**Background**

Photographers, surveyors and roof inspectors want an aerial camera that they can carry in a shoulder bag. Our brand sells through camera dealers, who compare prices every season and handle the returns. We need a foldable camera quadcopter in the upper middle of the market: cost matters, but flight time and steady pictures sell it.

**Goals**

- Hover for 0.58 h (35 minutes) on one charge, drawing about 140 W.
- Weigh no more than 1,300 g ready to fly.
- Fold to 260 x 150 x 125 mm over fuselage, arms and motors. The propellers may come off or be held by a sleeve.
- Fold and unfold by hand with less than 5 N at the end of an arm. An open arm must not give way under full motor torque.
- Keep the camera steady, and aim it from 30° up to straight down, 80° to each side and 35° in roll. It must also carry a 3 g filter on the lens.
- Keep 15 mm of ground clearance under body and camera.
- See obstacles on all six sides, and land in the dark.
- Let the owner change battery and propellers without tools. A propeller must not fit a rotor that turns the other way.

**Constraints**

- 60,000 aircraft a year.
- Dry weather, 0 to 40 °C.
- The battery must suit our 11.55 V charging system.
- Pictures go to a microSD card (15 x 11 mm) and out through a USB-C socket (8.9 x 3.2 mm).
- The maker is a plastics moulder with an assembly line. Its moulding tools take three side slides at most, and it has no composite lay-up.

The designer's answer:

### What 35 minutes asks for

140 W for 0.58 h is 81 Wh. Three 7.1 Ah lithium-polymer cells in series give 11.55 V x 7.1 Ah = 82 Wh, and suit the charging system. They weigh 318 g of a planned 1,150 g.

The controller starts the landing by itself when 5% of the charge is left, and sooner from above 120 m. 5% is 4.1 Wh, or 105 s at 140 W; the way down from 120 m at 2 m/s takes 60 s. The owner can still steer sideways.

Each rotor lifts 1.15 x 9.81 / 4 = 2.8 N. With 229 mm propellers the ideal hover power is about 15 W a rotor, 60 W in all, which leaves 80 W for losses and electronics.

### Large rotors in a small bag

| Choice | Option | Result |
|---|---|---|
| Rotor | 180 mm | Ideal power rises by a factor of 229/180, and the rotors' losses with it; about 28 min. Loses |
| | **229 mm** | 35 min until the cells are empty |
| Folding | All arms at one height, side by side | With these arms, one more beam on each side: 130 + 2 x 11.3 = 153 mm wide, limit 150; the open discs would also meet. Loses |
| | **Front arms above the rear arms** | 130 mm wide |
| Holding an arm open | Friction hinge | Rests anywhere; nothing presses the arm to its stop. Loses |
| | Latch with a button | Holds, but needs a second finger action on each arm. Loses |
| | **Spring and face cams** | Snaps to both ends, no button |
| Camera | Fixed, picture steadied by cropping | Cannot look straight down and ahead. Loses |
| | **Three motorised axes** | All angles reached |

The front hinges stand at z 69 and the rear ones at z 27. The front arms swing back 106° and the rear arms forward 109°, rear pair first. Each motor is 140 mm along the arm from its hinge. The motor seats differ by 49.5 mm in height, so the discs may overlap by about 2 mm in plan without touching.

### Arms that stay open

Two cams meet on a ring of 4.2 mm mean radius. The spring presses with about 65 N at the stops and 105 N at the crest. A 42° flank holds the arm against a moulded stop: 65 N x 4.2 mm x tan 42° = 0.25 N m without friction, slightly less on the rear arms when folded, against 0.16 N m of peak motor torque. A 17° flank leads over a crest halfway. With grease the hand should need about 3.5 N at the motor; that is an estimate.

The arm is a channel with 1.3 mm walls, 11.3 mm wide. It opens downward, so one core forms it and the wires can be laid in before a strip is welded on.

### Rotors and propellers

| Axis | Needed | Available |
|---|---|---|
| Rotor | about 0.05 N m in hover (estimate) | 0.08 rated; 0.16 peak (15 A x 0.0106 N m/A) |
| Gimbal, each | 0.003 kg x 9.81 x 16.4 mm = 0.0005 N m for the filter | 0.006 rated, 0.015 peak |
| Arm hinge | 0.16 N m | 0.25 N m before friction |

Thrust rises with torque, so the peak is about 2.8 x 0.16/0.05 = 9 N a rotor. Two flanged 3 x 7 x 3 bearings carry the shaft, and a clip under the lower one takes the lift.

At 9,000 rpm a 4 g blade with its centre 58 mm out pulls 0.004 x 942² x 0.058 = 206 N. A 3 mm steel post takes it in double shear between hub and top plate. The bearing pressure in the 2.8 mm blade root is 206 / (3 x 2.8) = 25 MPa.

The hub is pressed down on a spring and twisted 40°. One hand's lugs are too wide for the other hand's seat, and the other's reach too far out.

### A steady camera

Three equal direct-drive motors turn yaw, roll and pitch about the centre of a 35.6 mm ball. Their hollow shafts let the harness pass along the axes. Four rubber dampers separate the gimbal from the fuselage. Cast stops limit yaw to ±100°, roll to ±45°, and pitch to 45° up and 135° down.

### Eyes on six sides

Six pairs of small cameras look forward, back, up, down, left and right. Each has a flat on its flange that sets its roll. Two sonars and two landing lamps look down.

### Fuselage, heat and wires

Two 1.5 mm shells enclose a middle frame. The power and main boards hang below the frame and the battery slides in above it from the rear. The 4 W processor faces a finned plate in the belly, and a cowl in the frame turns the air of a 20 mm fan down to the plate's front edge.

Each arm carries three 1.5 mm phase wires and two lamp wires; a front arm adds an antenna lead. A free loop inside the fuselage gives the length that folding takes up.

### What the main pieces are made of

| Pieces | Material, process | What the process asks |
|---|---|---|
| Shells, bezel, covers | PC-ABS, moulded | Draft; the two large shells use three slides at most |
| Battery case, cap, latches | Flame-retardant PC-ABS, moulded | Deep sleeve with 0.55° draft |
| Arms, strips, legs, frame, propellers | PA6-GF30, moulded | Edges where the tool's halves shut lean 4° |
| Gimbal links, ball, motor bases, heat plate | Aluminium A380, die-cast | Draft; motor bases are bored afterwards |
| Motor bells, gimbal motor bases and bells | Aluminium 6061, turned | Round shapes, few milled features |
| Shafts | Stainless 420, turned, hardened, ground | Plain bearing seats |
| Hinge cams | Stainless 420, metal injection moulded, then coated with a dry-lubricant film | Tooth faces open along the axis |
| Hinge pins | 23MnB4, cold headed | Solid, with a plain head |
| Damper tabs, connector plate | Stainless 304, stamped | Constant thickness |
| Dampers, pads | Silicone, EPDM, compression moulded | Dampers with heads that button through holes |

Whether the tools pay for themselves at 60,000 a year has to be worked out with the cost; moulded arms need no lay-up. Motor windings and magnets, bearings, cells, cameras, sonars, fan, plugs, sockets and screws are bought.

### Building and servicing it

The upper shell lies on its back. Cameras, satellite board and bezel go in, then the four finished arms, the middle frame, power board, main board and heat plate. The lower shell closes it with ten screws. The gimbal follows from below, and a cover with two screws closes over its connector and rear dampers, so it comes out without opening the shells. An arm does not: its wires are soldered to the power board.

### Check against the brief

| Target | Verdict |
|---|---|
| 0.58 h hover at 140 W | Missed: 82/140 = 0.586 h on paper, to be tested, but the 5% kept for the landing leaves 0.95 x 0.586 = 0.556 h. The cells must hold at least 0.58 x 140 / 0.95 = 85.5 Wh, which is 7.4 Ah. Their case is full and must grow with them; how much has to be worked out together with the power that their weight costs |
| 1,300 g | Not shown yet: 1,150 g is planned, which would leave 150 g for larger cells and their case; the masses of all pieces have to be added up |
| Folded 260 x 150 x 125 mm | Met: 228 x 130 x 110 mm without propellers |
| Fold with less than 5 N | About 3.5 N greased; to be tested |
| Arm holds at full torque | Met: 0.25 against 0.16 N m |
| Camera angles | Met for aim: 45° up, 135° down, ±100°, ±45°; but at 80° aside a front leg stands about 6° from the middle of the picture. The legs must move out of view, or the buyer be asked whether one may show. The nose can show near the upper end; the lens's field has to be drawn at 30° up |
| Steady picture | To be tested |
| 3 g filter | It takes 8% of rated torque; together with the camera's own imbalance, to be tested |
| 15 mm clearance | Met: 21 mm, also with the camera at full roll |
| Six sides, dark landing | Six pairs and two lamps fitted; range to be tested |
| Battery and propellers without tools | Met: two side latches; press and twist |
| No wrong propeller | Met by lug width (28° against a 22° opening) and reach (8.6 against 8.1 mm) |
| 11.55 V, microSD, USB-C | Met: three cells in series; both sockets hang under the edge of the main board, each behind a flap |
| 0 to 40 °C, dry | Heat to be tested; motors are unsealed. Cold cells give less: flight time at 0 °C has to be measured and allowed for in the cells' size |
| Three slides, no lay-up | Met: two in the upper shell (flanks), three in the lower (flanks and air inlets); nothing is laid up |
| 60,000 a year | Processes suit it; line time to be tested |
| Cost | Not costed; pieces, tools and assembly have to be, before release |

Weak spots, all open except the third, where the brief lets the propellers come off:

- The pin has 0.05 mm of play in a 7 mm bush, which can become 1 mm at the motor. If that disturbs flight or picture, the bush must be longer or reamed closer.
- If the cams run dry, folding may take 8 N and miss its target. Against that, their faces carry a bonded dry-lubricant film under the grease, which adds a process and has to be tested without grease, for force and wear.
- With the propellers left on and no sleeve, the folded blades spread to about 180 mm.
- The neck of the arm, where the wires leave, is its weak section and needs a load test. If it breaks in flight the aircraft falls, so it must bear the 9 N of peak thrust and hard landings with a margin, or get thicker walls at some cost in weight.

The model below still has the 7.1 Ah battery and an untested neck. I won't release it before the battery, the legs in the picture and the cost are settled, and the automatic landing, the neck, the hinge pins' play and the cams' film have passed their tests.

design.py (build123d, millimetres) builds the pieces and their assembly, and ends with product, the parts list, where each made piece names the folder of its shop programs. Its other words: bodies: what moves as one, the first standing still; joins: how the copies of a body hold; joints: a tree, each at 0 in the pose drawn; stops: copies that meet at the end of a range; followers: pushed along until they touch; springs: their two ends; cables: drawn only; order: each copy with the way it comes from, and how far; show: about six seconds of the product at work; limbs: a latch, tab or flap that bends as part of its piece; yearly: how many are made in a year; spec: the ratings, loads, sizes and flows of such a product; drives: what moves each axis; tools: tool points with their payload; balances: it walks, flies, swims or balances. Part 1 of 4:

FILE: design.py
"""Folding camera quadcopter. The nose points to -y, +x is the aircraft's left, and the four feet stand on z = 0."""
import math
from bisect import bisect
from functools import cache
from itertools import accumulate

from build123d import *


# Fuselage
WALL, DRAFT, FLANK_DRAFT = 1.5, 1.0, 0.8
COVE, SHUT_OFF, GATE_FLAT = 0.7, 4.0, 0.4  # radius of inside corners; lean of edges where the mould's halves shut on each other; depth of a flat that sinks a gate's vestige
FLANK, BELLY, BELLY_R, ROOF, CHIN = 29.5, 29.0, 9.0, 105.0, 63.0
NOSE_SEAM, WAIST_SEAM = 75.5, 57.0
STEP_Y, TAIL_Y, POD_Y, POD_X, POD_Z = -24.0, 75.0, 82.0, 24.0, 32.0
SEAM = [(-150, NOSE_SEAM), (-42.5, NOSE_SEAM), (-40.5, WAIST_SEAM), (33.5, WAIST_SEAM), (35.5, 38), (POD_Y, POD_Z), (100, POD_Z)]  # y, z
NOSE_PLAN = [(0, -133.5), (13, -131.6), (25, -126.5), (35, -121.5), (40, -113), (42.3, -96), (42.5, -78), (41.7, -60), (38, -42), (31, -24), (20, -13), (0, -10)]
CROWN = [(NOSE_SEAM, 1, 0), (79, 0.994, 0.4), (83, 0.97, 2.4), (86.5, 0.925, 7), (90, 0.83, 17), (93.3, 0.68, 33), (95.7, 0.52, 50), (97.2, 0.37, 66), (98, 0.22, 80)]  # z, share of the width, set-back
JAW = [(NOSE_SEAM, 1, 0), (72, 0.996, 0.8), (68.5, 0.983, 2.8), (65.8, 0.958, 6), (64, 0.92, 9.6), (63.2, 0.875, 12.6), (CHIN, 0.84, 14.4)]
CHEEK = [(46, -64), (FLANK, -43.5)]
TAIL_ROWS = [(63.5, 0, ROOF), (68, 0.1, 104.3), (72, 0.5, 102.3), (76, 1.2, 98.8)]  # y, narrowing, top
TAIL_END = [(TAIL_Y - 1, 110), (TAIL_Y + 0.4, 20)]  # y, z
PANEL_X, TAIL_PANEL = 22.0, [(77.8, 31), (79.6, 31), (79.3, 44.2), (78.1, 44.2)]  # half its width; y, z
SHOULDER = [(32, 18, 25.5, 34, 43, 2.4), (37, 13, 30.2, 30, 48.6, 3), (41, 11, 35.8, 26, 50, 3.2), (45, 10, 40.2, 22.4, 50, 3.2), (53, 10, 43.2, 21, 49.4, 3.2),
            (65, 11, 41.2, 21, 46.8, 2.9), (75, 12.5, 37.6, 21.2, 44.2, 2.4), (POD_Y, 13.5, 34.5, 21.5, 42.5, 2)]  # y, x from, x to, z from, z to, fullness
BLEND, GUARD_NOTCH = 5.0, (29, -96, 7.5, 76)  # radius from belly to shoulder; x, y, length and top of the notches for the gimbal's guard
BAY_ROOF, BAY_BACK, SHELF, COVER_TOP = 80.8, -47.5, 33.5, 46.0
BAY = [(27, 18, -120, 31, 27.4, -70, 27.4, BAY_BACK), (55, 18, -119.2, 30.6, 26.9, -70, 26.9, -48), (64, 17.8, -118.4, 30.3, 26.2, -71, 25.6, -55.5),
       (69, 17.4, -117.8, 29.2, 22.6, -72, 18.4, -60), (BAY_ROOF, 15.5, -116, 26, 18.5, -79, 15, -70.5)]  # z, front corner, side, waist, rear corner
COVER_ARC = (-39.0, -46.0)  # y of the cover's seam in the middle and at the flanks
NOSE_SCREWS, BELLY_SCREWS, TAIL_SCREW, COVER_SCREW = [(33.6, -109.5), (33.6, -76.2)], [(21, -39.2), (22, 24)], (27.7, 60), (12.7, -45.4)
EYE_X, EYE_Y, EYE_D, EYE_RING = 30.5, -126.0, 13.8, 11.4
SIDE_EYES, SIDE_EYE_X, SIDE_EYE_Z, TOP_EYES, RIDGE = (17.5, 55.5), 28.7, 95.0, (18, 56), 106.3
DOWN_EYES, BLISTER, SONAR, LAMP_Y, LAMP_PITCH = (-17, 62.5), 27.8, (12, -31.8), 22, 12
MOUND = [(0, 3), (0.2, 4.4), (0.65, 5.8), (1.1, 7.6), (1.4, 10)]  # of a blister: height over its face, growth round its window
BROW = [(0, 6.3, 6.2), (0.4, 7.2, 6.8), (1.4, 8.2, 7.2), (3.2, 9.6, 7.35), (5.7, 11.8, 7.4), (9.7, 16, 7.45)]  # over a sideways camera: depth behind its face, half width, height
CREST = [(0, 12.2), (0.15, 14), (0.6, 15.8), (1.2, 18.2), (1.8, 21.4), (2.4, 24.6)]  # of the ridge: depth under its top, width
WINDOW_D, SONAR_D, LAMP_W = 10.1, 11.4, 14.2
GILLS, GILL_PITCH, LOW_GILLS, LOW_GILL_PITCH, COVER_SLOTS, COVER_SLOT_PITCH = 5, 8.55, 3, 6.4, 14, 3.0
PORT_Y, PORT_L, PORT_Z, PORT_H, PORT_LEDGE = -13.5, 22, 36.4, 9.2, 1.2
SILL, TETHER, TETHER_Z, FLAP_TRAVEL = (23.2, 34.0), (3.0, 0.8), 32.8, 6.0  # the sill's inner face and top; the tether's width and thickness
CAMERA_FLAT = 5.1  # a flat on each vision camera's flange sets its roll
SCREW_D, PILOT, CLEAR, HEAD_D, HEAD_H, BOSS_D = 2.0, 1.6, 2.3, 3.6, 1.1, 4.4

# Arms: u runs outward along the beam, v toward the flank that it folds against, from the motor's axis
ARM_REACH, ARM_V, ARM_WALL, STRIP, LEDGE, CANT = 140.0, (1.1, 12.4), 1.3, 1.2, 0.5, 3.0
SEAT_D, SEAT_H, SEAT_FLOOR, SEAT_CAP_D, MOTOR_PCD, MOTOR_SCREWS = 27.6, 10.5, (-3.7, -2.2), 24.6, 17.0, (60, 180, 300)
FLARE = [(-34, 1.1), (-28, 0.6), (-22, -1), (-18, -2.7), (-14, -5.5), (-10.5, -8.6)]  # u, v
KNUCKLE_D, KNUCKLE_H, HINGE_BORE, HINGE_FLOOR, NECK_ROOF = 16.0, 14.0, 10.6, 1.4, 3.5
ARMS = {
    "front": dict(hinge=(33, -59.5, 69), sweep=-19.7, hand=1, offset=9.1, fold=106, seat=80, under=(66.6, 70.5), over=(87, 86.6), step=(12.9, 21.5), wires=(3.8, 10.2)),
    "rear": dict(hinge=(34.3, 50, 27), sweep=20.4, hand=-1, offset=12.1, fold=109, seat=30.5, under=(24.6, 21.2), over=(42.4, 38), step=(12.6, 16.5), wires=(2.5, 10.2)),
}
CAM_D, CAM_RING, CAM_DEPTH, CAM_ANGLE, PIN_D, PIN_HEAD, BUSH = 10.5, (3.2, 5.2), 1.55, 53, 4.0, 8.0, (5.9, 7.0)
SHANK_D = PIN_D - 0.05  # of the pin, which runs in a reamed bush
CAM_FLANKS = [(42, 0.55), (17, 0.72)]  # slope and lift of the steep flank that holds the arm, and of the gentle one up to the crest
CAM_KEY, CAM_LUGS = (10.2, 6.2, 3.2), (2.3, 12.8, 3.6)  # length, width, height; width, span, length
PHASE_D = 1.5  # 20 AWG in FEP
WIRE_FORK = {"front": (10.6, 0, -130), "rear": (9.1, -6, -105)}  # the wires' distance from the hinge, the fork's place along them, their angle
LEG_TOP, LEG_TIP, LEG_LEAN, LEG_WALL, PAD_H = {"front": (12.8, 10.4), "rear": (12.8, 10.0)}, (10.6, 7.6), {"front": 4.5, "rear": 0.0}, (1.9, 1.3), 1.5
LENS_W, LENS_Z = 12.9, (-9.0, -4.0)

# Rotor drives, from the top of the seat
CAN_D, CAN_BORE, CAN_Z, STATOR_D, STATOR_Z, TUBE_D, TUBE_TOP = 27.6, 25.8, (1.3, 16.6), 22.4, (3.8, 13.4), 9.4, 13.0
BELL_TOP, SHAFT_D, SHAFT_Z, BAYONET_D, BAYONET_TOP, BAYONET_PCD = 19.5, 3.0, (-3.9, 29.6), 20.6, 24.0, 14.4
HUB_Z, HUB_W, ROOT_H, PIVOT, POST_D, TWIST = (24.8, 26.6), 9.0, 2.8, 9.3, 3.0, 40.0
BLADE = [(11.9, 2.8, -2.8, 0, 0, 2.2), (15, 4.2, -3.0, 0.1, -0.2, 2.2), (20, 7.0, -4.1, 1.0, -2.4, 2.0), (26, 9.2, -5.8, 1.6, -4.6, 1.9), (34, 11.2, -8.4, 2.0, -6.2, 1.8), (42, 13, -10.3, 2.2, -6.2, 1.7),
         (52, 14.5, -11.5, 2.3, -5.4, 1.6), (66, 15.4, -11.5, 2.3, -4.0, 1.5), (80, 15, -11, 2.3, -2.7, 1.4), (90, 13.1, -10.1, 2.2, -1.8, 1.3), (100, 9.8, -7.9, 2.0, -0.7, 1.2),
         (108, 6.2, -5.2, 1.8, 0.2, 1.1), (114.4, 2.4, -2.0, 1.6, 1.0, 1.0)]  # radius, leading and trailing edge, their heights, thickness
BLADE_ANGLE, BLADE_FOLD, STOW_TURN = 68.0, 90.0, {"front": 0, "rear": 16}

# Gimbal
GIMBAL = (0, -104, 43)
BALL_R, BALL_FLAT, BALL_FOOT, BALL_FRONT, BALL_WALL, LENS_FRONT = 17.8, 15.2, 16.4, 13.8, 1.3, 16.4
RING_D, RING_BORE, SERVO_D, SERVO_CAN, SERVO_L, CAP_T = 20.0, 16.9, 17.8, 16.4, 9.0, 1.2
YAW_RANGE, ROLL_RANGE, PITCH_RANGE, STOP_LUG = (-100, 100), (-45, 45), (-45, 135), (8.6, 9.6, 1.4, 8)  # a stop lug's radii, height and half angle
YAW_BACK, ROLL_BACK, PITCH_BACK, FORK_IN, FORK_BASE, FORK_H = 33.6, 30.8, 19.2, 15.8, (19.4, 23.4), 9.0
DAMPER_L, DAMPER_NECK, TAB_T, EAR_T = 7.6, 4.0, 1.0, 1.2
REAR_DAMPER, FRONT_DAMPER, PLATE_SCREW = (12.2, -54.5, 38.2), (19.5, -104), (8.6, -42.8)

# Inside the fuselage
DECK, DECK_Y, RAIL_X, RUNNER, WING_Z, WING_SCREW = (48.3, 49.8), (-37, 57), 24.6, (11.0, 12.0), (33.0, 34.5), (32, 68)
BOARD_T, MAIN_EDGE, MAIN_Z, POWER_Z, SINK_Z, GNSS_Z = 1.2, 26.4, 39.0, 43.6, (34.4, 36.2), 84.4
STACK_SCREWS, GNSS_SCREWS, CHIP_Y, PATCH_Y, FAN = [(14, -22), (14, 47)], [(17, -68), (-17, -68), (0, -91)], 10, -75, (20, 6, -38.4, 48.5)  # fan: side, depth, rear face, axis
DUCT = (10.6, -28.6, 42.0)  # the cowl behind the fan: half its width, its back wall, its lower edge
PACK_W, PACK_Z, PACK_Y, PACK_WALL, PACK_DRAFT, CAP_Y = 48.6, (50.0, 93.0), (-33.0, 75.3), 1.2, 0.55, 81.5
CELL, PACK_NOSE = (43.4, 88.0, 11.7), (1.6, 1.5)  # wall and chamfer of the case's front
LATCH_Z, LATCH_H, LATCH_Y, LATCH_TRAVEL, CATCH_Y, BUTTON_Z, BMS_Y = 71.0, 22.0, (65.2, 74.4), 2.0, (62.5, 64.0), 78.0, 74.6


def tan(degrees):
    return math.tan(math.radians(degrees))


def polar(r, degrees):
    return r * math.cos(math.radians(degrees)), r * math.sin(math.radians(degrees))


def both(places):
    """Places on the left side, and their twins on the right."""
    return [(side * x, *rest) for x, *rest in places for side in (1, -1)]


def twins(shape):
    return [shape, shape.mirror(Plane.YZ)]


def block(x0, x1, y0, y1, z0, z1):
    return Solid.make_box(x1 - x0, y1 - y0, z1 - z0, Plane((x0, y0, z0)))


def rod(a, b, d, draft=0.0):
    """A round bar from a to b: d across at a, and tapering toward b."""
    way = Vector(b) - Vector(a)
    at = Plane(a, z_dir=way)
    return Solid.make_cone(d / 2, d / 2 - way.length * tan(draft), way.length, at) if draft else Solid.make_cylinder(d / 2, way.length, at)


def post(x, y, z0, z1, d, draft=0.0):
    return rod((x, y, z0), (x, y, z1), d, draft)


def pilot(a, b):
    """A moulded hole for a thread-forming screw, which enters at a."""
    return rod(a, b, PILOT + 0.08, 0.55)


def outline(points):
    """A closed wire through corners (x, y) or (x, y, radius)."""
    corners, marks = [Vector(p[0], p[1]) for p in points], []
    for k, point in enumerate(points):
        here, radius = corners[k], point[2] if len(point) > 2 else 0
        back, on = (corners[k - 1] - here).normalized(), (corners[(k + 1) % len(points)] - here).normalized()
        half = math.acos(max(-1, min(1, back.dot(on)))) / 2
        marks.append([here + back * (radius / math.tan(half)), here + (back + on).normalized() * (radius / math.sin(half) - radius), here + on * (radius / math.tan(half))] if radius else [here])
    edges = []
    for mark, following in zip(marks, marks[1:] + marks[:1]):
        edges += [Edge.make_three_point_arc(*mark)] if len(mark) > 1 else []
        edges += [Edge.make_line(mark[-1], following[0])] if (mark[-1] - following[0]).length > 1e-6 else []
    return Wire(edges)


def inset(points, by):
    """The same corners, moved inward."""
    turn = math.copysign(1, sum(a[0] * b[1] - b[0] * a[1] for a, b in zip(points, points[1:] + points[:1])))
    moved = []
    for k, point in enumerate(points):
        here = Vector(point[0], point[1])
        a, b = (here - Vector(*points[k - 1][:2])).normalized(), (Vector(*points[(k + 1) % len(points)][:2]) - here).normalized()
        new = here + Vector(-a.Y - b.Y, a.X + b.X) * (turn * by / (1 + a.dot(b)))
        moved.append((new.X, new.Y, max(point[2] - by * math.copysign(1, turn * a.cross(b).Z), 0.1)) if len(point) > 2 and point[2] else (new.X, new.Y))
    return moved


def rectangle(x0, x1, y0, y1, r=0.0):
    return [(x0, y0, r), (x1, y0, r), (x1, y1, r), (x0, y1, r)]


def oval(x, y, w, h):
    return rectangle(x - w / 2, x + w / 2, y - h / 2, y + h / 2, min(w, h) / 2)


def slot(a, b, w):
    """Corners of a slot, w wide, between the centres of its round ends."""
    along = (Vector(b) - Vector(a)).normalized() * (w / 2)
    across = Vector(-along.Y, along.X)
    return [(p.X, p.Y, w / 2) for p in (Vector(a) - along - across, Vector(b) + along - across, Vector(b) + along + across, Vector(a) - along + across)]


def mirrored(half):
    """A whole outline from its left half."""
    return half + [(-x, *rest) for x, *rest in reversed(half) if x]


def level(axis, at):
    """The plane square to an axis, with (y, z), (x, z) or (x, y) as its coordinates."""
    return {"x": Plane.YZ.offset(at), "y": Plane.XZ.offset(-at), "z": Plane.XY.offset(at)}[axis]


def prism(points, start, end, draft=0.0, axis="z"):
    """An outline drawn along an axis, tapering toward its end."""
    first = level(axis, start) * outline(points)
    if not draft:
        return Solid.extrude(Face(first), level(axis, end).origin - level(axis, start).origin)
    return Solid.make_loft([first, level(axis, end) * outline(inset(points, abs(end - start) * tan(draft)))], ruled=True)


def edges_at(shape, axis, at):
    """The edges that lie in a plane square to an axis."""
    k = "xyz".index(axis)
    return [edge for edge in shape.edges() if all(abs(tuple(edge @ t)[k] - at) < 0.01 for t in (0, 0.4, 1))]


def pocket(points, start, end, draft=0.0, axis="z"):
    """A prism whose floor runs into its walls with a radius."""
    room = prism(points, start, end, draft, axis)
    return room.fillet(COVE, edges_at(room, axis, end))


def turned(profile, start=0.0, end=360.0):
    """Corners (r, z), revolved about z."""
    return Solid.revolve(Face(Plane.XZ * outline(profile)), end - start, Axis.Z).rotate(Axis.Z, start)


def sector(r0, r1, z0, z1, start, end):
    return turned(rectangle(r0, r1, z0, z1), start, end)


def blend(rows, count):
    """Rows at even steps, on curves through the given ones that never overshoot them."""
    steps = [math.hypot(b[0] - a[0], max(abs(v - u) for u, v in zip(a[1:], b[1:]))) for a, b in zip(rows, rows[1:])]
    rates = [[(v - u) / h for u, v in zip(a, b)] for a, b, h in zip(rows, rows[1:], steps)]
    slopes = [rates[0], *([2 * p * q / (p + q) if p * q > 0 else 0 for p, q in zip(a, b)] for a, b in zip(rates, rates[1:])), rates[-1]]
    marks, out = [0, *accumulate(steps)], []
    for i in range(count):
        k = min(bisect(marks, run := marks[-1] * i / (count - 1)) - 1, len(steps) - 1)
        t, h = (run - marks[k]) / steps[k], steps[k]
        out.append([(1 + 2 * t) * (1 - t) ** 2 * a + t * (1 - t) ** 2 * h * p + t * t * (3 - 2 * t) * b + t * t * (t - 1) * h * q for a, b, p, q in zip(rows[k], rows[k + 1], slopes[k], slopes[k + 1])])
    return out


def between(table, at):
    """Reads a table of pairs, straight between its rows."""
    k = min(max(bisect([row[0] for row in table], at) - 1, 0), len(table) - 2)
    (a, p), (b, q) = table[k], table[k + 1]
    return p + (q - p) * (at - a) / (b - a)


def loop(points):
    return Wire([Edge.make_spline([Vector(p) for p in points], periodic=True, parameters=list(range(len(points) + 1)))])


# The fuselage's skin. Each body takes a wall: 0 gives the outside, WALL the room within.

def flank(z, side, wall=0.0):
    """Half the waist's width at z; side is 1 for the upper shell and -1 for the lower, which both lean in from their seam."""
    return FLANK - wall - side * (z - WAIST_SEAM) * tan(FLANK_DRAFT)


def nose_contour(z, share, setback, wall=0.0):
    tip, rear, half = NOSE_PLAN[0][1], NOSE_PLAN[-1][1], max(x for x, _ in NOSE_PLAN)
    front, back = tip + setback + wall, rear - setback * 0.13
    left = [(x * share * (1 - wall / half), back + (y - rear) * (back - front) / (rear - tip), z) for x, y in reversed(NOSE_PLAN)]
    return loop(left + [(-x, y, z) for x, y, _ in reversed(left[1:-1])])


@cache
def nose(side, wall):
    rows = CROWN if side > 0 else JAW
    squeeze = 1 - wall / abs(rows[-1][0] - NOSE_SEAM)
    contours = [nose_contour(NOSE_SEAM + (z - NOSE_SEAM) * squeeze, share, setback, wall) for z, share, setback in rows]
    dome = Solid.make_loft([nose_contour(NOSE_SEAM - 2 * side, 1.002, -0.1, wall), *contours])
    cheeks = [(CHEEK[0][0], -140), CHEEK[0], (flank(NOSE_SEAM - 3 * side, side), CHEEK[1][1]), (flank(NOSE_SEAM - 3 * side, side), -5)]
    return dome & prism(inset(mirrored(cheeks), wall), NOSE_SEAM - 3 * side, NOSE_SEAM + 30 * side, FLANK_DRAFT)


def arch(y, narrowing, top, wall):
    """The battery tunnel's section."""
    foot, spring = 28 - wall, ROOF - 18
    x0, x1, peak = flank(foot, 1, wall) - narrowing, flank(spring, 1, wall) - narrowing, top - wall
    knee = spring + (peak - spring) * 0.8
    half = [(x1, y, spring), (flank(knee, 1, wall) - narrowing, y, knee), (x1 * 0.76, y, peak), (0, y, peak)]
    return Wire([Edge.make_line((-x0, y, foot), (x0, y, foot)), Edge.make_line((x0, y, foot), half[0]), Edge.make_bezier(*half),
                 Edge.make_bezier(*[(-x, y, z) for x, y, z in reversed(half)]), Edge.make_line((-x1, y, spring), (-x0, y, foot))])


@cache
def tunnel(wall):
    front, joint = STEP_Y - 4, TAIL_ROWS[0][0]
    straight = Solid.extrude(Face(arch(front, 0, ROOF, wall)), (0, joint - front, 0))
    tail = Solid.make_loft([arch(y, narrowing * (1 + wall / 10), top - wall * narrowing / 6, wall) for y, narrowing, top in TAIL_ROWS])
    ends = [(STEP_Y - 3 + wall, 20), (STEP_Y - 1.5 + wall, 90, 20 * wall), (STEP_Y + 1.5 + wall, 110), *((y + 3 * wall, z) for y, z in TAIL_END)]
    waist = [(flank(40, 1, wall), 40), (flank(NOSE_SEAM + 1, 1, wall), NOSE_SEAM + 1)]
    body = (straight.fuse(tail) & prism(ends, -40, 40, axis="x")).fuse(prism(mirrored(waist), CHEEK[1][1], STEP_Y + 3, axis="y"))
    return body.fillet(COVE, [edge for edge in body.edges() if (edge @ 0.5).Y < STEP_Y + 3 and (edge @ 0.5).Z > ROOF - 13]) if wall == WALL else body


@cache
def shoulder(wall):
    """The left rear shoulder, which ends in a round pod."""
    rows, sections = blend(SHOULDER, 14), []
    for k, (y, *edges, n) in enumerate(rows):
        a, b = rows[max(k - 1, 0)], rows[min(k + 1, len(rows) - 1)]
        x0, x1, z0, z1 = (e + wall * math.hypot(1, (b[i] - a[i]) / (b[0] - a[0])) * (1 if i % 2 else -1) for i, e in enumerate(edges, 1))
        mid, points = between(SEAM[4:6], y), []
        for step in range(20):
            c, s = polar(1, 135 + 18 * step)
            r = (abs(c) ** n + abs(s) ** n) ** (-1 / n)
            points.append(((x0 + x1) / 2 + r * c * (x1 - x0) / 2, y + (0.4 * bool(wall) if k == len(rows) - 1 else 0), mid + r * s * (z1 - mid if s > 0 else mid - z0)))
        sections.append(loop(points))
    return Solid.make_loft(sections)


def belly_section(wall):
    top = NOSE_SEAM + 1 + wall
    return mirrored([(flank(BELLY + wall, -1, wall), BELLY + wall, BELLY_R - wall), (flank(top, -1, wall), top)])


@cache
def belly(wall):
    top = NOSE_SEAM + 1 + wall
    front = [(-58.5, top + 1), (-58, CHIN), (-54.5, 45, 14), (-60.5, BELLY - 2)] if not wall else [(-63, top + 1), (-63, BELLY - 2)]
    side = front + [(73 - wall, BELLY - 2), (79.3 - wall * 1.3, BELLY + 2.4), (80 - wall, top + 1)]
    return prism(belly_section(wall), -64, 82, axis="y") & prism(side, -40, 40, axis="x")


def blisters(wall):
    """Low mounds round the downward cameras and the landing lamps."""
    mounds = [(y, WINDOW_D, WINDOW_D) for y in DOWN_EYES] + [(LAMP_Y, LAMP_W, LAMP_W + LAMP_PITCH)]
    return [Solid.make_loft([level("z", BLISTER + wall + rise) * outline(oval(0, y, w + grown - wall * 0.5, h + grown - wall * 0.5)) for rise, grown in MOUND]) for y, w, h in mounds]


def brow_section(y, depth, half, height):
    """A half ellipse on a foot; it leans in with the flank."""
    at = Plane((SIDE_EYE_X - depth, y, SIDE_EYE_Z), x_dir=(0, 1, 0), z_dir=(1, 0, tan(FLANK_DRAFT)))
    arc = Edge.make_spline([(half * c, height * s) for c, s in (polar(1, angle) for angle in range(8, 173, 41))])
    return at * Wire([arc, *Wire.make_polygon([arc @ 1, (-half - 1, -11), (half + 1, -11), arc @ 0], close=False).edges()])


def brows(wall):
    """Bulges for the sideways and upward cameras. Outside they run out softly into the tunnel."""
    if not wall:
        ridge = Solid.make_loft([level("z", RIDGE - depth) * outline(slot((0, TOP_EYES[0]), (0, TOP_EYES[1]), width)) for depth, width in CREST])
        return [twin for y in SIDE_EYES for twin in twins(Solid.make_loft([brow_section(y, *row) for row in BROW]))] + [ridge]
    r, face = 7.3 - wall * 0.85, SIDE_EYE_X - wall
    shapes = [[(y - r - 0.6, 84), (y + r + 0.6, 84), (y + r - 0.3, SIDE_EYE_Z + r, r - 0.4), (y - r + 0.3, SIDE_EYE_Z + r, r - 0.4)] for y in SIDE_EYES]
    sides = [prism(shape, face + 0.3, 16, -7, "x") & prism([(10, 80), (face + 0.15, 80), (face - 0.1, SIDE_EYE_Z + r + 0.2, 2.2 - wall), (10, SIDE_EYE_Z + r - 1)], 0, 70, axis="y") for shape in shapes]
    ridge = prism(slot((0, TOP_EYES[0]), (0, TOP_EYES[1]), 13.6 - wall), RIDGE - wall, RIDGE - wall - 2.6, -40)
    return [twin for side in sides for twin in twins(side)] + [ridge]


@cache
def bay(wall):
    """The gimbal's bay under the nose; with a wall, grown by it."""
    contours = []
    for (z, x0, y0, x1, x2, y2, x3, y3), lift in zip(BAY, (0, 0.4, 0.25, 0.5, 1)):
        half = [(x0, y0, 12), (x1, y0 + 15, 14), (x1, y2 - 11, 8), (x2, y2, 6), (x3, y3, 2.5)]
        contours.append(Plane.XY.offset(z + wall * lift) * outline(inset(mirrored(half), -wall)))
    x, y, length, top = GUARD_NOTCH
    notches = prism(inset(rectangle(-x, x, y - length / 2, y + length / 2), -wall), CHIN + 3, top + wall, DRAFT)
    room = Solid.make_loft(contours, ruled=True)
    return room.fillet(COVE + wall, edges_at(room, "z", BAY_ROOF + wall)).fuse(notches)


def cover_zone(grown):
    """Where the gimbal cover takes the lower shell's place."""
    middle, side = (y + grown + 0.2 for y in COVER_ARC)
    rim = Wire([Edge.make_three_point_arc((-FLANK, side, 20), (0, middle, 20), (FLANK, side, 20)), *Wire.make_polygon([(FLANK, side, 20), (35, side, 20), (35, -66, 20), (-35, -66, 20), (-35, side, 20), (-FLANK, side, 20)], close=False).edges()])
    floor = Solid.extrude(Face(rim), (0, -0.3, SHELF - 20 + grown))
    floor = floor.fillet(COVE + grown, [edge for edge in edges_at(floor, "z", SHELF + grown) if edge.geom_type != GeomType.LINE])
    return floor if grown > 0 else floor.fuse(prism([(-65, 21), (BAY_BACK - 0.5 + grown, 21), (BAY_BACK - 1.6 + grown, COVER_TOP + grown), (-65, COVER_TOP + grown)], -34, 34, axis="x"))


def beyond_seam(side, lift=0.0):
    """All that lies above (1) or below (-1) the seam."""
    return prism([(y, z + lift) for y, z in SEAM] + [(SEAM[-1][0], 60 + 90 * side), (SEAM[0][0], 60 + 90 * side)], -70, 70, axis="x")


@cache
def upper_body(wall):
    hull = tunnel(wall).fuse(*twins(shoulder(wall)))
    creases = [edge for edge in hull.edges().filter_by(GeomType.BSPLINE) if 44 < (edge @ 0.5).Z < WAIST_SEAM and abs((edge @ 0.5).X) > FLANK - 3 and edge.length > 30]
    return hull.fillet(BLEND / 2, creases).fuse(nose(1, wall), *brows(wall))


@cache
def lower_body(wall):
    hull = belly(wall).fuse(*twins(shoulder(wall)))
    creases = [edge for edge in hull.edges().filter_by(GeomType.BSPLINE) if (edge @ 0.5).Z < POD_Z and (edge @ 0.5).Y < POD_Y - 2]
    hull = hull.fillet(BLEND, creases).fuse(nose(-1, wall), *blisters(wall))
    body = hull.cut(bay(wall)).cut(cover_zone(wall)).solid()
    if wall < WALL:
        return body
    shelf = [edge for edge in edges_at(body, "z", SHELF + WALL) if (edge @ 0.5).Y < BAY_BACK + WALL]
    chin = [edge for edge in body.edges() if (edge @ 0.5).Y < GIMBAL[1] and CHIN + 1 < (edge @ 0.5).Z < CHIN + 3]
    return body.fillet(COVE, shelf + chin)  # where they meet the bay's wall


def clipped(features, body):
    """Bosses and ribs, ended inside the wall."""
    return (Part() + features & body).solids()


def about_hinge(end, shape):
    """Lays a shape that is drawn round the hinge, in u and v, on the left hinge."""
    arm = ARMS[end]
    return Pos(*arm["hinge"]) * Rot(0, 0, arm["sweep"]) * (shape if arm["hand"] > 0 else shape.mirror(Plane.XZ))


def neck_plan(end):
    """The arm's neck, from the hinge's axis."""
    arm, r = ARMS[end], KNUCKLE_D / 2
    (v0, v1), (u0, u1) = (v - arm["offset"] for v in ARM_V), arm["step"]
    return [(0, 0.5 - r), (u0 - 1, v0 + 0.2), (u1 + 4, v0 + 0.2), (u1 + 4, v1 - 0.2), (13, v1 - 0.2), (6, v1 + 2), (1, r - 1.5)]


def arm_pockets(play=0.0, draft=DRAFT):
    """The slots in which the necks swing; without play, their ends are the stops."""
    pockets = []
    for end, arm in ARMS.items():
        plan = inset(neck_plan(end), -play - 0.5 * tan(draft))
        folded = [tuple(Vector(p).rotate(Axis.Z, arm["fold"]))[:2] for p in plan[3:]]
        swing = prism([*plan[:3], polar(30, 20), polar(30, 65), *folded], -0.5, KNUCKLE_H + 0.3, draft)
        pockets += twins(about_hinge(end, swing.fuse(post(0, 0, -0.5, KNUCKLE_H + 0.3, KNUCKLE_D + 1))))
    return pockets


def lower_pockets():
    return [swing - block(-27.9, 27.9, -80, 80, 0, 100) for swing in arm_pockets(0.3, 0)]


def stop_pads(end):
    """They broaden the slot's ends beside the neck's solid roof, above the wires."""
    arm, z = ARMS[end], KNUCKLE_H - NECK_ROOF + 0.1
    v0, v1 = (v - arm["offset"] for v in ARM_V)
    opened, folded = (prism(plan, z, z + 16, -DRAFT) for plan in (rectangle(7.5, 17, v0 - 3.6, v0 + 2), rectangle(arm["step"][1] - 11, 20, v1 - 0.6, v1 + 3.6)))
    return [about_hinge(end, pad) for pad in (opened, folded.rotate(Axis.Z, arm["fold"]))]


def wire_fork(end, top):
    """Guides an arm's wires on to the knuckle; they slide in it as the arm folds."""
    r, along, angle = WIRE_FORK[end]
    gap = PHASE_D / 2 + 0.2
    fork = prism(rectangle(-gap - 0.9, gap + 0.9, -1.3, 1.3, 0.4), 1.6, top, -0.6) - prism(rectangle(-gap, gap, -3, 3), 1.6, 10, 0.6)
    return about_hinge(end, (Pos(r, along) * fork).rotate(Axis.Z, angle))


def bezel_front(grown=0.0, flare=0.0):
    top, bottom = NOSE_SEAM + EYE_D / 2 - 0.4, NOSE_SEAM - EYE_D / 2 + 0.4
    half = [(12.5, NOSE_SEAM), (25.5, bottom), (EYE_X, bottom), (EYE_X, top), (25, top), (13, top - 1.4)]
    return prism(inset(mirrored(half), -grown), EYE_Y + 9.5 + grown, -150, -flare, "y")


def bezel_notch():
    return bezel_front(0.05).fuse(*[rod((x, -150, NOSE_SEAM), (x, EYE_Y + 10.1, NOSE_SEAM), EYE_D + 0.1) for x in (EYE_X, -EYE_X)])


def pod_seats():
    """Each has a notch for its ring's key."""
    key = prism(rectangle(POD_X - 1.05, POD_X + 1.05, POD_Y - 2.8, POD_Y + 1), POD_Z, POD_Z - 9.7)
    return twins(rod((POD_X, POD_Y - 2.8, POD_Z), (POD_X, POD_Y + 1, POD_Z), 18.1).fuse(key))


def camera_key(depth=0.8):
    """Lies against the flat of a vision camera's flange."""
    return block(-3, 3, CAMERA_FLAT + 0.04, 8, -depth, 0.4)


def tail_room():
    """Ahead of the tail panel, between the pods."""
    (y0, z0), (y1, z1) = TAIL_PANEL[0], TAIL_PANEL[-1]
    return prism([(TAIL_Y, z0), (y0, z0), (y1, z1), (TAIL_Y, z1)], -PANEL_X - 1, PANEL_X + 1, axis="x") & prism(rectangle(-PANEL_X - 0.3, PANEL_X + 0.3, TAIL_Y - 2, POD_Y), z0, z1, DRAFT)


def tail_vents():
    return [prism([(x - 2.1, 30), (x + 2.1, 30), (x + 1.8, 41, 1), (x - 1.8, 41, 1)], 76.5, 83, axis="y") for x in (-8.4, -2.8, 2.8, 8.4)]


def upper_windows(start, end):
    """Gills, camera windows and the latch's notch in the left flank, between two x."""
    gills = [slot((-16.6 + k * GILL_PITCH, 63.2), (-10.2 + k * GILL_PITCH, 79.2), 1.7) for k in range(GILLS)]
    notch = rectangle(LATCH_Y[0] - 0.3, TAIL_Y + 4, LATCH_Z - LATCH_H / 2 - 0.2, LATCH_Z + LATCH_H / 2 + 0.2, 1.7)
    return [prism(shape, start, end, axis="x") for shape in (*gills, notch)] + [rod((start, y, SIDE_EYE_Z), (end, y, SIDE_EYE_Z), WINDOW_D) for y in SIDE_EYES]


def lower_windows(start, end):
    gills = [slot((8.8 + k * LOW_GILL_PITCH, 44.4), (15 + k * LOW_GILL_PITCH, 33.4), 2.1) for k in range(LOW_GILLS)]
    (w, t), opening = TETHER, rectangle(PORT_Y - PORT_L / 2 + PORT_LEDGE, PORT_Y + PORT_L / 2 - PORT_LEDGE, SILL[1], PORT_Z + PORT_H / 2)
    tether = rectangle(PORT_Y - w / 2 - 0.15, PORT_Y + w / 2 + 0.15, TETHER_Z - t / 2 - 0.1, TETHER_Z + t / 2 + 0.1)
    return [prism(shape, start, end, axis="x") for shape in (*gills, opening, tether)] + [prism(port_outline(), start, end, axis="x") - belly(WALL)]


def port_outline():
    return rectangle(PORT_Y - PORT_L / 2, PORT_Y + PORT_L / 2, PORT_Z - PORT_H / 2, PORT_Z + PORT_H / 2, 1.2)


def air_inlets(start, end):
    return [prism(slot((x, 41), (x, 52.5), 2.6), start, end, axis="y") for x in (-8, -4, 0, 4, 8)]


def cam_key(end, grown, start, stop, draft):
    """The fixed cam's key lies across the middle of the fold."""
    return about_hinge(end, prism(oval(0, 0, CAM_KEY[1] + grown, CAM_KEY[0] + grown), start, stop, draft).rotate(Axis.Z, CAM_ANGLE))


@cache
def make_upper_shell():
    screws = [(x, y, NOSE_SEAM, 8) for x, y in both(NOSE_SCREWS)] + [(x, y, WING_Z[1], 6.2) for x, y in both([WING_SCREW])] + [(x, y, GNSS_Z + BOARD_T, 6.2) for x, y in GNSS_SCREWS]
    inner = [post(x, y, z, z + 20, BOSS_D - 0.2, -0.7) for x, y, z, _ in screws]
    inner += [twin for end in ARMS for boss in (cam_key(end, 3.2, KNUCKLE_H + 0.3, KNUCKLE_H + 14, -DRAFT), *stop_pads(end)) for twin in twins(boss)] + twins(wire_fork("front", 28))
    inner += twins(prism(rectangle(26.4, 30, *CATCH_Y), 58, ROOF, -0.5))  # the battery's catches
    guide = [(-20, pack_top(-20) + 0.2), (54, pack_top(54) + 0.2), (72, ROOF + 1), (-20.5, ROOF + 1)]
    inner += twins(prism(guide, 9, 14, axis="x") & prism(rectangle(RUNNER[0], RUNNER[1], -22, 73), 90, ROOF + 2, -0.6))  # ribs that lead the battery in and hold it down
    inner += [at * camera_key() for at in VISION[4:6] + VISION[8:]]
    with BuildPart() as shell:
        add([upper_body(0), prism(TAIL_PANEL, -PANEL_X, PANEL_X, axis="x")])
        add(beyond_seam(-1), mode=Mode.SUBTRACT)
        add(upper_body(WALL), mode=Mode.SUBTRACT)
        add(clipped(inner, upper_body(WALL / 2)))
        fillet([edge for edge in shell.edges() if abs(abs((edge @ 0.5).X) - sum(RUNNER) / 2) < 1 and (edge @ 0.5).Z > ROOF - 5 and edge.length > 60], COVE)  # the ribs' roots
        add([*arm_pockets(), bezel_notch(), *pod_seats(), *tail_vents(), tail_room()], mode=Mode.SUBTRACT)
        add([twin for window in upper_windows(26.2, 34) for twin in twins(window)], mode=Mode.SUBTRACT)
        add([post(0, y, ROOF - 2, ROOF + 3, WINDOW_D) for y in TOP_EYES], mode=Mode.SUBTRACT)
        add([pilot((x, y, z), (x, y, z + depth)) for x, y, z, depth in screws], mode=Mode.SUBTRACT)
        add([twin for end in ARMS for twin in twins(cam_key(end, 0.07, KNUCKLE_H, KNUCKLE_H + CAM_KEY[2] + 0.3, 0.6))], mode=Mode.SUBTRACT)
    return shell.part


def head_seats():
    """The screws that go in from below: x, y, the seat of the head, the top of the boss."""
    return [(x, y, CHIN + 3, NOSE_SEAM) for x, y in both(NOSE_SCREWS)] + [(x, y, BELLY + 1.3, BELLY + 2.8) for x, y in both(BELLY_SCREWS)] + [(x, y, 22.4, 23.9) for x, y in both([TAIL_SCREW])]


@cache
def make_lower_shell():
    inner = []
    for x, y, seat, top in head_seats():
        inner += [post(x, y, seat + 1.5, seat - 5, HEAD_D + 2.8, -DRAFT)] + [post(x, y, top, seat, BOSS_D + 0.4, -DRAFT)] * (top > seat + 2)
    inner += [twin for end in ARMS for twin in twins(about_hinge(end, post(0, 0, -0.5, -8, PIN_HEAD + 4, -DRAFT)))]  # seats of the hinge pins
    inner += [post(x, y, BELLY + 4.4, BELLY, SONAR_D + 2.2, -DRAFT) for x, y in both([SONAR])]
    inner += [post(x, y, SHELF + 8, SHELF, BOSS_D, -DRAFT) for x, y in both([COVER_SCREW])] + [post(x, y, SHELF + 4, SHELF, 3.6) for x, y in both([PLATE_SCREW])]
    inner += [twin for y in (-28, 2.5, 31.5) for twin in twins(prism(rectangle(27, 30, y - 0.5, y + 0.5), WAIST_SEAM, BELLY, -0.5))]
    ledges = [prism(rectangle(MAIN_EDGE + 0.4, 30, y - PORT_LEDGE, y + PORT_LEDGE), PORT_Z + PORT_H / 2, BELLY, -0.5) for y in (PORT_Y - PORT_L / 2, PORT_Y + PORT_L / 2)]
    inner += [twin for seat in (*ledges, prism(rectangle(SILL[0], 30, PORT_Y - 4, PORT_Y + 4), SILL[1], BELLY, -0.5)) for twin in twins(seat)]  # behind the port flaps
    inner += [at * camera_key() for at in VISION[6:8]]
    with BuildPart() as shell:
        add(lower_body(0) & beyond_seam(-1))
        add(lower_body(WALL), mode=Mode.SUBTRACT)
        add((bay(WALL) & block(-40, 40, -130, -50, NOSE_SEAM - 1, 90)) - bay(0))  # the bay's roof
        add(clipped(inner, lower_body(WALL / 2)))
        add([twin for y in (-28, 2.5, 31.5) for twin in twins(prism([(27, WAIST_SEAM), (27.9, WAIST_SEAM), (27.75, WAIST_SEAM + 2.4), (27, WAIST_SEAM + 2.4)], y - 0.5, y + 0.5, axis="y"))])  # tongues at the seam
        add([post(x, y, SHELF + 0.1, SHELF - 1.7, 3.6) for x, y in both([PLATE_SCREW])])
        add(lower_pockets(), mode=Mode.SUBTRACT)
        add([bezel_notch() - bay(WALL), *pod_seats(), *air_inlets(-50, -45), block(-5, 5, -45.4, -43.9, SHELF - 1, SHELF + 3)], mode=Mode.SUBTRACT)
        add([twin for window in lower_windows(23, 34) for twin in twins(window)], mode=Mode.SUBTRACT)
        add([post(0, y, BLISTER - 1, BELLY + 2, WINDOW_D) for y in DOWN_EYES] + [prism(oval(0, LAMP_Y, LAMP_W, LAMP_W + LAMP_PITCH), BLISTER - 1, BELLY + 2)], mode=Mode.SUBTRACT)
        add([post(x, y, BELLY + 5, BELLY - 1, SONAR_D - 0.05, -0.6) for x, y in both([SONAR])], mode=Mode.SUBTRACT)
        add([post(x, y, seat, seat - 6, HEAD_D + 0.3, -DRAFT).fuse(post(x, y, seat - 1, top + 1, CLEAR, -0.6), post(x, y, top, top + 4, BOSS_D + 0.3)) for x, y, seat, top in head_seats()], mode=Mode.SUBTRACT)
        add([twin for end in ARMS for twin in twins(about_hinge(end, post(0, 0, 0, -2.6, PIN_HEAD + 0.12)))], mode=Mode.SUBTRACT)
        add([pilot((x, y, SHELF + 8.1), (x, y, SHELF - 1)) for x, y in both([COVER_SCREW])] + [post(x, y, SHELF - 2, SHELF + 5, 1.25) for x, y in both([PLATE_SCREW])], mode=Mode.SUBTRACT)
        for x, y in both([FRONT_DAMPER]):
            add([post(x, y, BAY_ROOF - 0.5, BAY_ROOF + 2, DAMPER_NECK), post(x, y, BAY_ROOF + TAB_T, BAY_ROOF + 2, 7)], mode=Mode.SUBTRACT)
        low = [edge for edge in shell.edges() if CHIN + 1 < (edge @ 0.5).Z < CHIN + 2.5]
        fillet([edge for edge in low for at in both(NOSE_SCREWS) if all(abs(math.dist(tuple(edge @ t)[:2], at) - HEAD_D / 2 - 1.4) < 0.1 for t in (0, 0.4, 1))], WALL / 4)  # the roots of the nose's bosses
    return shell.part


def make_gimbal_cover():
    with BuildPart() as cover:
        add((belly(0) - belly(WALL)) & cover_zone(-0.1))
        add([post(x, y, SHELF - TAB_T, BELLY + 1, 5.0, -DRAFT) for x, y in both([COVER_SCREW])])
        with BuildSketch(Plane.XY.offset(BELLY - 1)):
            with Locations((0, -52.8)), GridLocations(COVER_SLOT_PITCH, 1, COVER_SLOTS, 1):
                SlotOverall(7.8, 1.5, rotation=90)
        extrude(amount=3, mode=Mode.SUBTRACT)
        for x, y in both([COVER_SCREW]):
            add([post(x, y, BELLY - 1, BELLY + 1.2, HEAD_D + 0.2), post(x, y, BELLY, SHELF, CLEAR)], mode=Mode.SUBTRACT)
    return cover.part


def brow_band(wall):
    """The nose's tip, about the seam."""
    return Solid.make_loft([nose_contour(*row, wall) for row in ((68, 0.98, 3.2), JAW[1], *CROWN[:3])])


def make_nose_bezel():
    with BuildPart() as bezel:
        add(brow_band(0) & bezel_front())
        add(brow_band(WALL), mode=Mode.SUBTRACT)
        for x in (EYE_X, -EYE_X):
            add(rod((x, EYE_Y, NOSE_SEAM), (x, EYE_Y + 10, NOSE_SEAM), EYE_D, 0.8))
            with BuildSketch(level("y", EYE_Y + 10)):
                with Locations((x, NOSE_SEAM)):
                    Circle(WINDOW_D / 2)
            extrude(amount=14, mode=Mode.SUBTRACT)
            add([rod((x, EYE_Y + 2.4, NOSE_SEAM), (x, EYE_Y + 11, NOSE_SEAM), 11.45, -0.7), rod((x, EYE_Y + 0.9, NOSE_SEAM), (x, EYE_Y - 4, NOSE_SEAM), EYE_RING + 0.3)], mode=Mode.SUBTRACT)
        add([at * (camera_key(1.6) & post(0, 0, -2, 1, EYE_D - 1)) for at in VISION[:2]])
    return bezel.part


def make_eye_ring():
    with BuildPart() as ring:
        Cylinder(EYE_RING / 2, 1.2, align=(Align.CENTER, Align.CENTER, Align.MIN))
        Hole(4.5)
        add(block(-EYE_RING, EYE_RING, -EYE_RING, GATE_FLAT - EYE_RING / 2, 0, 2), mode=Mode.SUBTRACT)  # the gate's flat lies underneath
    return ring.part


def make_top_grille():
    """The dark arch on the step behind the nose; its back lies on z = 0."""
    with BuildPart() as grille:
        with BuildSketch():
            with BuildLine():
                ThreePointArc((-24, -7.6), (0, -0.9), (24, -7.6))
                Line((24, -7.6), (24, -3.4))
                Spline((24, -3.4), (15, 1.2), (0, 2.4), (-15, 1.2), (-24, -3.4))
                Line((-24, -3.4), (-24, -7.6))
            make_face()
        extrude(amount=1.2)
    return grille.part


def make_port_flap():
    """Left flap, from the middle of its port; the right one is the same, turned round. Pulled out, it hangs by its tether, whose barb stays behind the sill."""
    top, (w, t), barb = PORT_Z + PORT_H / 2, TETHER, SILL[0] - FLAP_TRAVEL
    wall = flank(top, -1, WALL)
    with BuildPart() as flap:
        add(Pos(0, -PORT_Y, 0) * ((belly(0) - belly(WALL)) & prism(inset(port_outline(), 0.05), 20, 34, axis="x")))
        add(block(MAIN_EDGE, FLANK - 1, -8, 8, MAIN_Z + 0.2, top - 0.05))  # rests on the main board's edge
        for y in (-8, 5):  # beads that snap behind the wall
            add(prism([(MAIN_EDGE, top - 0.05), (MAIN_EDGE + 0.8, top + 0.35), (wall - 0.3, top + 0.35), (wall, top - 0.05)], y, y + 3, axis="y"))
        add(prism(mirrored([(w / 2, -26), (w / 2, -barb), (w / 2 + 0.6, -barb), (w / 2 - 0.4, 1.5 - barb)]), TETHER_Z - t / 2, TETHER_Z + t / 2).rotate(Axis.Z, 90))
        add(prism(oval(0, top - 0.6, 9, 1.4), wall + 0.2, 34, axis="x"), mode=Mode.SUBTRACT)  # a nail goes in here, between flap and shell
    return flap.part

def make_pod_ring():
    with BuildPart() as ring:
        add(turned([(7.6, -2.5), (9, -2.5), (9, 0), (10.5, 0), (8.5, 6, 0.8), (6.7, 6), (5.6, 4), (WINDOW_D / 2, 4), (WINDOW_D / 2, 2.5), (6.9, 2.5)]))
        flute = prism([(10.15, 0.4), (11, 0.4), (11, 6.2), (8.2, 6.2)], -0.4, 0.4, axis="y")
        with PolarLocations(0, 32):
            add(flute, mode=Mode.SUBTRACT)
        add([Pos(0, 0, 2.5) * (camera_key() & post(0, 0, -1, 1, 15)), block(-1, 1, 8.5, 9.6, -2.5, 0)])  # keys for the camera and for the shell
    return ring.part


def pack_taper(y):
    return (PACK_Y[1] - y) * tan(PACK_DRAFT)


def pack_top(y):
    return PACK_Z[1] - pack_taper(y)


# Arms, hinges and legs

def motor_seat(end):
    """The top of the motor's seat in the arm's frame: the rotors lean outward."""
    return Pos(0, 0, ARMS[end]["seat"]) * Rot(0, CANT, 0)


def beam_under(end, u):
    return between([(12 - ARM_REACH, ARMS[end]["under"][0]), (-SEAT_D / 2, ARMS[end]["under"][1])], u)


def beam_plan(end):
    """The beam starts at a slanted step, just outside the shell."""
    u0, u1 = (u - ARM_REACH for u in ARMS[end]["step"])
    slant = (u1 - u0) / (ARM_V[1] - ARM_V[0])
    return [(u0 - slant * 2, ARM_V[0] - 2), (u0, -20), (20, -20), (20, 20), (u1 + slant * (20 - ARM_V[1]), 20)]


@cache
def beam(end, wall, floor):
    """Beam and neck, thinned by wall; floor lifts their underside, or drops it."""
    arm, root = ARMS[end], 9 - ARM_REACH
    top = [(root, arm["over"][0]), (-36, arm["over"][1]), (-29, arm["over"][1] - 1.2), (-18, arm["seat"] + 1.1), (-14, arm["seat"] + 0.2), (-10.5, arm["seat"] - 0.3)]
    stations = [-42, -38, *(u for u, _ in FLARE)]
    rows = blend([(u, between([(root, ARM_V[0]), *FLARE], u), between(top, u), between([(root, 3.6), (-34, 3.6), (-14, 1.6), (0, 1.6)], u)) for u in stations], 9)
    sections = []
    for u, v0, z1, r in [(root, ARM_V[0], arm["over"][0], 3.6), *rows]:
        z0, v0, v1 = beam_under(end, u), v0 + wall * between([(root, 1), (-28, 1), (-10, 1.35)], u), ARM_V[1] - wall
        lean, r, z1 = (z1 - wall - z0) * tan(DRAFT), max(r - wall, 0.4), z1 - wall * 1.05
        sections.append(level("x", u) * outline([(v0 + floor * tan(DRAFT), z0 + floor), (v1 - floor * tan(DRAFT), z0 + floor), (v1 - lean, z1, r), (v0 + lean, z1, r)]))
    step, z = inset(beam_plan(end), wall), arm["hinge"][2]
    neck = Pos(-ARM_REACH, arm["offset"]) * prism(inset(neck_plan(end), wall * 1.1 + floor * tan(DRAFT)), z + floor, z + KNUCKLE_H - NECK_ROOF * wall / ARM_WALL, DRAFT)
    into_seat = Solid.extrude(Face(sections[-1]), (5, 0, beam_under(end, 5) - beam_under(end, 0)))
    return (Solid.make_loft(sections[:2], ruled=True) & prism(step, z - 10, z + 25, 0.6)).fuse(neck, Solid.make_loft(sections[1:]), into_seat)


def seat_drum(end, grown=0.0):
    z = ARMS[end]["seat"]
    return post(-0.3, 0, z - 14, z + 3, SEAT_D + 0.3 + 2 * grown, 0.8)


def knuckle(end, grown=0.0, below=0.0):
    arm = ARMS[end]
    return post(-ARM_REACH, arm["offset"], arm["hinge"][2] + KNUCKLE_H + below, arm["hinge"][2] - below, KNUCKLE_D - 0.66 + 2 * grown, -1.35)


def collars(end):
    """Inside the channel, knuckle and seat are drafted toward the core."""
    arm = ARMS[end]
    return [post(-ARM_REACH, arm["offset"], arm["hinge"][2] - 4, arm["hinge"][2] + KNUCKLE_H, KNUCKLE_D - 0.1, -1), post(-0.3, 0, arm["seat"] - 14, arm["seat"] + 5, SEAT_D + 0.2, -0.55)]


def wire_gate(end):
    """Where the wires leave the neck, on the side that the shell hides."""
    arm = ARMS[end]
    gate = prism(rectangle(*arm["wires"], -12.5, -2.2), arm["hinge"][2] + KNUCKLE_H - NECK_ROOF, arm["hinge"][2] - 3, -SHUT_OFF)
    return Pos(-ARM_REACH, arm["offset"]) * gate - collars(end)[0]


def lens_half(z):
    """Half the lamp's width, z under the seat's top; its sides lean with those of its notch"""
    return LENS_W / 2 - (z + SEAT_H) * tan(SHUT_OFF)


def lamp_notch(end):
    z = ARMS[end]["seat"]
    return prism(rectangle(8, 18, -lens_half(-14) - 0.15, lens_half(-14) + 0.15), z - 14, z, SHUT_OFF) & (motor_seat(end) * block(0, 20, -20, 20, -15, LENS_Z[1]))


def rebate(end, squeeze=0.0, low=-2.0):
    """The step in the channel's walls, in which the strip is welded by ultrasound."""
    wall = ARM_WALL - LEDGE - squeeze
    layer = [(u, beam_under(end, u) + up) for u, up in ((-ARM_REACH, low), (0, low), (0, STRIP + squeeze), (-ARM_REACH, STRIP + squeeze))]
    return beam(end, wall, -3) & prism(layer, -30, 30, axis="y") & prism(inset(beam_plan(end), wall + 0.01), 0, 100)


@cache
def arm_shape(end):
    arm, seat = ARMS[end], motor_seat(end)
    z, at_hinge = arm["seat"], Pos(-ARM_REACH, arm["offset"], arm["hinge"][2])
    with BuildPart() as part:
        add(beam(end, 0, 0))
        add(beam(end, ARM_WALL, -4).cut(*collars(end)), mode=Mode.SUBTRACT)
        add(rebate(end).cut(*collars(end)), mode=Mode.SUBTRACT)
        add([knuckle(end), seat_drum(end) & (seat * block(-20, 20, -20, 20, -SEAT_H, 0))])
        add(post(-0.1, 0, z - 4, z + 3, 24.2, -DRAFT) & (seat * block(-20, 20, -20, 20, SEAT_FLOOR[1], 5)), mode=Mode.SUBTRACT)
        hollow = post(-0.5, 0, z - 14, z, SEAT_CAP_D + 0.4, 0.8).fuse(prism(rectangle(-15.5, -6, 3, 9.4), z - 14, z, 0.6))
        add([lamp_notch(end), hollow & (seat * block(-20, 20, -20, 20, -15, SEAT_FLOOR[0]))], mode=Mode.SUBTRACT)
        with Locations((-0.15, 0, z - 3)):
            Cylinder(3.6, 6, mode=Mode.SUBTRACT)
            with PolarLocations(MOTOR_PCD / 2, 3, MOTOR_SCREWS[0]):
                Cylinder(1.25, 6, mode=Mode.SUBTRACT)
            with Locations(LEAD_HOLE):
                Cylinder(2.6, 6, mode=Mode.SUBTRACT)
        bore = post(0, 0, HINGE_FLOOR, KNUCKLE_H + 1, HINGE_BORE - 0.23, -0.6)
        bush = post(0, 0, HINGE_FLOOR, BUSH[1], BUSH[0], DRAFT)  # bears on the pin and centres the spring
        keyways = prism(rectangle(-CAM_LUGS[0] / 2 - 0.05, CAM_LUGS[0] / 2 + 0.05, -CAM_LUGS[1] / 2 - 0.1, CAM_LUGS[1] / 2 + 0.1), SLIDER_TOP - CAM_LIFT - CAM_LUGS[2] - 0.4, KNUCKLE_H + 1, -0.6)
        add(at_hinge * bore.fuse(keyways).cut(bush).fuse(post(0, 0, -1, KNUCKLE_H, PIN_D)), mode=Mode.SUBTRACT)
        add(wire_gate(end), mode=Mode.SUBTRACT)
    return part.part


@cache
def strip_shape(end):
    with BuildPart() as strip:
        add(rebate(end, 0.02, 0))  # its shear bead is drawn as melted
        add(seat_drum(end, 0.12), mode=Mode.SUBTRACT)
    return max(strip.solids(), key=lambda solid: solid.volume)


def other_hand(shape):
    with BuildPart() as part:
        add(shape)
        mirror(about=Plane.XZ, mode=Mode.REPLACE)
    return part.part


def make_front_left_arm():
    return arm_shape("front")


def make_front_right_arm():
    return other_hand(arm_shape("front"))


def make_rear_left_arm():
    return other_hand(arm_shape("rear"))


def make_rear_right_arm():
    return arm_shape("rear")


def make_front_left_strip():
    return strip_shape("front")


def make_front_right_strip():
    return other_hand(strip_shape("front"))


def make_rear_left_strip():
    return other_hand(strip_shape("rear"))


def make_rear_right_strip():
    return strip_shape("rear")


# Two greased face cams. At each end of the fold their steep flanks press the arm against its stop with 65 N of spring: it takes 0.4 to 0.5 N m to leave it,
# 2.5 times the motor's peak torque, and 3.5 N at the motor for the hand (8 N if they run dry). The gentle flanks rise to a crest halfway, at 105 N, and drive the arm to the nearer stop.
CAM_FACE, CAM_LOBE, SLIDER_T = KNUCKLE_H - 1.3, 8, 1.2
CAM_LIFT = sum(lift for _, lift in CAM_FLANKS)
STEEP, GENTLE = (math.degrees(2 / (sum(CAM_RING) * tan(slope))) for slope, _ in CAM_FLANKS)  # degrees of flank for each mm of lift
SLIDER_TOP = CAM_FACE - 2 * CAM_DEPTH + CAM_LIFT


def cam_teeth(*rows):
    """Two opposite teeth; each row is a z and half their angle there."""
    ends = [level("z", z) * outline([polar(1, -a), polar(8, -a), polar(8, 0), polar(8, a), polar(1, a)]) for z, a in rows]
    tooth = Solid.make_loft(ends, ruled=True) & turned(rectangle(*CAM_RING, -5, 20))
    return [tooth, tooth.rotate(Axis.Z, 180)]


def make_fixed_cam():
    (_, steep_lift), (_, gentle_lift) = CAM_FLANKS
    crest, knee = CAM_FACE - CAM_DEPTH, CAM_ANGLE - CAM_LOBE - steep_lift * STEEP
    with BuildPart() as cam:
        add(post(0, 0, CAM_FACE, KNUCKLE_H + 0.3, CAM_D))
        add(cam_teeth((CAM_FACE, knee + (CAM_DEPTH - gentle_lift) * STEEP), (crest + gentle_lift, knee), (crest, knee - gentle_lift * GENTLE)))
        with BuildSketch(Plane.XY.offset(KNUCKLE_H + 0.3)):
            SlotOverall(*CAM_KEY[:2], rotation=90)
        extrude(amount=CAM_KEY[2] - 0.3)
        chamfer(cam.edges().group_by(Axis.Z)[-1], 0.3)
        add(post(0, 0, 0, 20, SHANK_D - 0.06), mode=Mode.SUBTRACT)
    return cam.part


def make_sliding_cam():
    width, span, length = CAM_LUGS
    with BuildPart() as cam:
        with BuildSketch():  # two long lugs key it to the arm
            Rectangle(width, span)
            Circle(HINGE_SPRING["outer"] / 2 + 0.2, mode=Mode.SUBTRACT)
        extrude(amount=-length)
        with BuildSketch():
            Circle(CAM_D / 2 - 0.03)
        extrude(amount=-SLIDER_T)
        add(cam_teeth((0, CAM_LOBE + CAM_DEPTH * STEEP), (CAM_DEPTH, CAM_LOBE)))
        Hole(PIN_D / 2 + 0.05)
    return cam.part


HINGE_PIN = [(0, -2.5), (PIN_HEAD / 2, -2.5, 0.4), (PIN_HEAD / 2, -0.5), (SHANK_D / 2, -0.5), (SHANK_D / 2, KNUCKLE_H + 2.4), (SHANK_D / 2 - 0.3, KNUCKLE_H + 2.8), (0, KNUCKLE_H + 2.8)]


def make_hinge_pin():
    with BuildPart() as pin:
        add(turned(HINGE_PIN))
    return pin.part


def coil(outer, wire, length):
    with BuildPart() as spring:
        Cylinder(outer / 2, length, align=(Align.CENTER, Align.CENTER, Align.MIN))
        Hole(outer / 2 - wire)
    return spring.part


HINGE_SPRING = dict(wire=1.3, outer=8.8, active_coils=2.2, free_length=10.35, fitted_length=round(SLIDER_TOP - SLIDER_T - HINGE_FLOOR, 2))
PROP_SPRING = dict(wire=0.6, outer=7.0, active_coils=2.5, free_length=9.5, fitted_length=HUB_Z[0] - BELL_TOP)


def make_hinge_spring():
    return coil(HINGE_SPRING["outer"], HINGE_SPRING["wire"], HINGE_SPRING["fitted_length"])


def make_hub_spring():
    return coil(PROP_SPRING["outer"], PROP_SPRING["wire"], PROP_SPRING["fitted_length"])


def make_hinge_shim():
    return coil(PIN_HEAD, (PIN_HEAD - PIN_D - 0.1) / 2, 0.5)


CAP_FLOOR, MOTOR_SCREW_SEAT = 1.2 - SEAT_H, -7.2
LAMP_BOARD = (11.0, 5.2, 0.8, 8.8)  # width, height, thickness, u of its back


def make_lamp_lens():
    with BuildPart() as lens:
        add(prism(mirrored([(lens_half(z), z, 0.9) for z in (CAP_FLOOR, LENS_Z[1] - 0.05)]), 8, 16, axis="x"))
        add(turned([(12.2, CAP_FLOOR), (14.4, CAP_FLOOR, 0.7), (14.4, LENS_Z[1], 0.7), (12.2, LENS_Z[1])], -40, 40), mode=Mode.INTERSECT)
    return lens.part


def make_lamp_board():
    with BuildPart() as board:
        with BuildSketch():
            Rectangle(*LAMP_BOARD[:2])
        extrude(amount=LAMP_BOARD[2])
    return board.part


def leg_length(end):
    """From the seat cap to the pad, so that the pad's edge stands on the floor."""
    lean = math.radians(CANT + LEG_LEAN[end])
    return (ARMS[end]["seat"] - SEAT_H * math.cos(math.radians(CANT)) - (LEG_TIP[0] / 2 - 0.3) * math.sin(lean)) / math.cos(lean) - PAD_H


def leg_place(end):
    """The leg's frame in the motor's."""
    return Pos(0, 0, -SEAT_H) * Rot(0, LEG_LEAN[end], 0)


def leg_taper(end, top, grown=(0.0, 0.0)):
    """The leg's outside from a z to its tip; grown at the cap and at the tip."""
    length = leg_length(end)
    sizes = [[between([(-length, tip + 2 * grown[1]), (0, root + 2 * grown[0])], z) for root, tip in zip(LEG_TOP[end], LEG_TIP)] for z in (top, -length)]
    return Solid.make_loft([level("z", z) * outline(oval(0, 0, *size)) for z, size in zip((top, -length), sizes)], ruled=True)
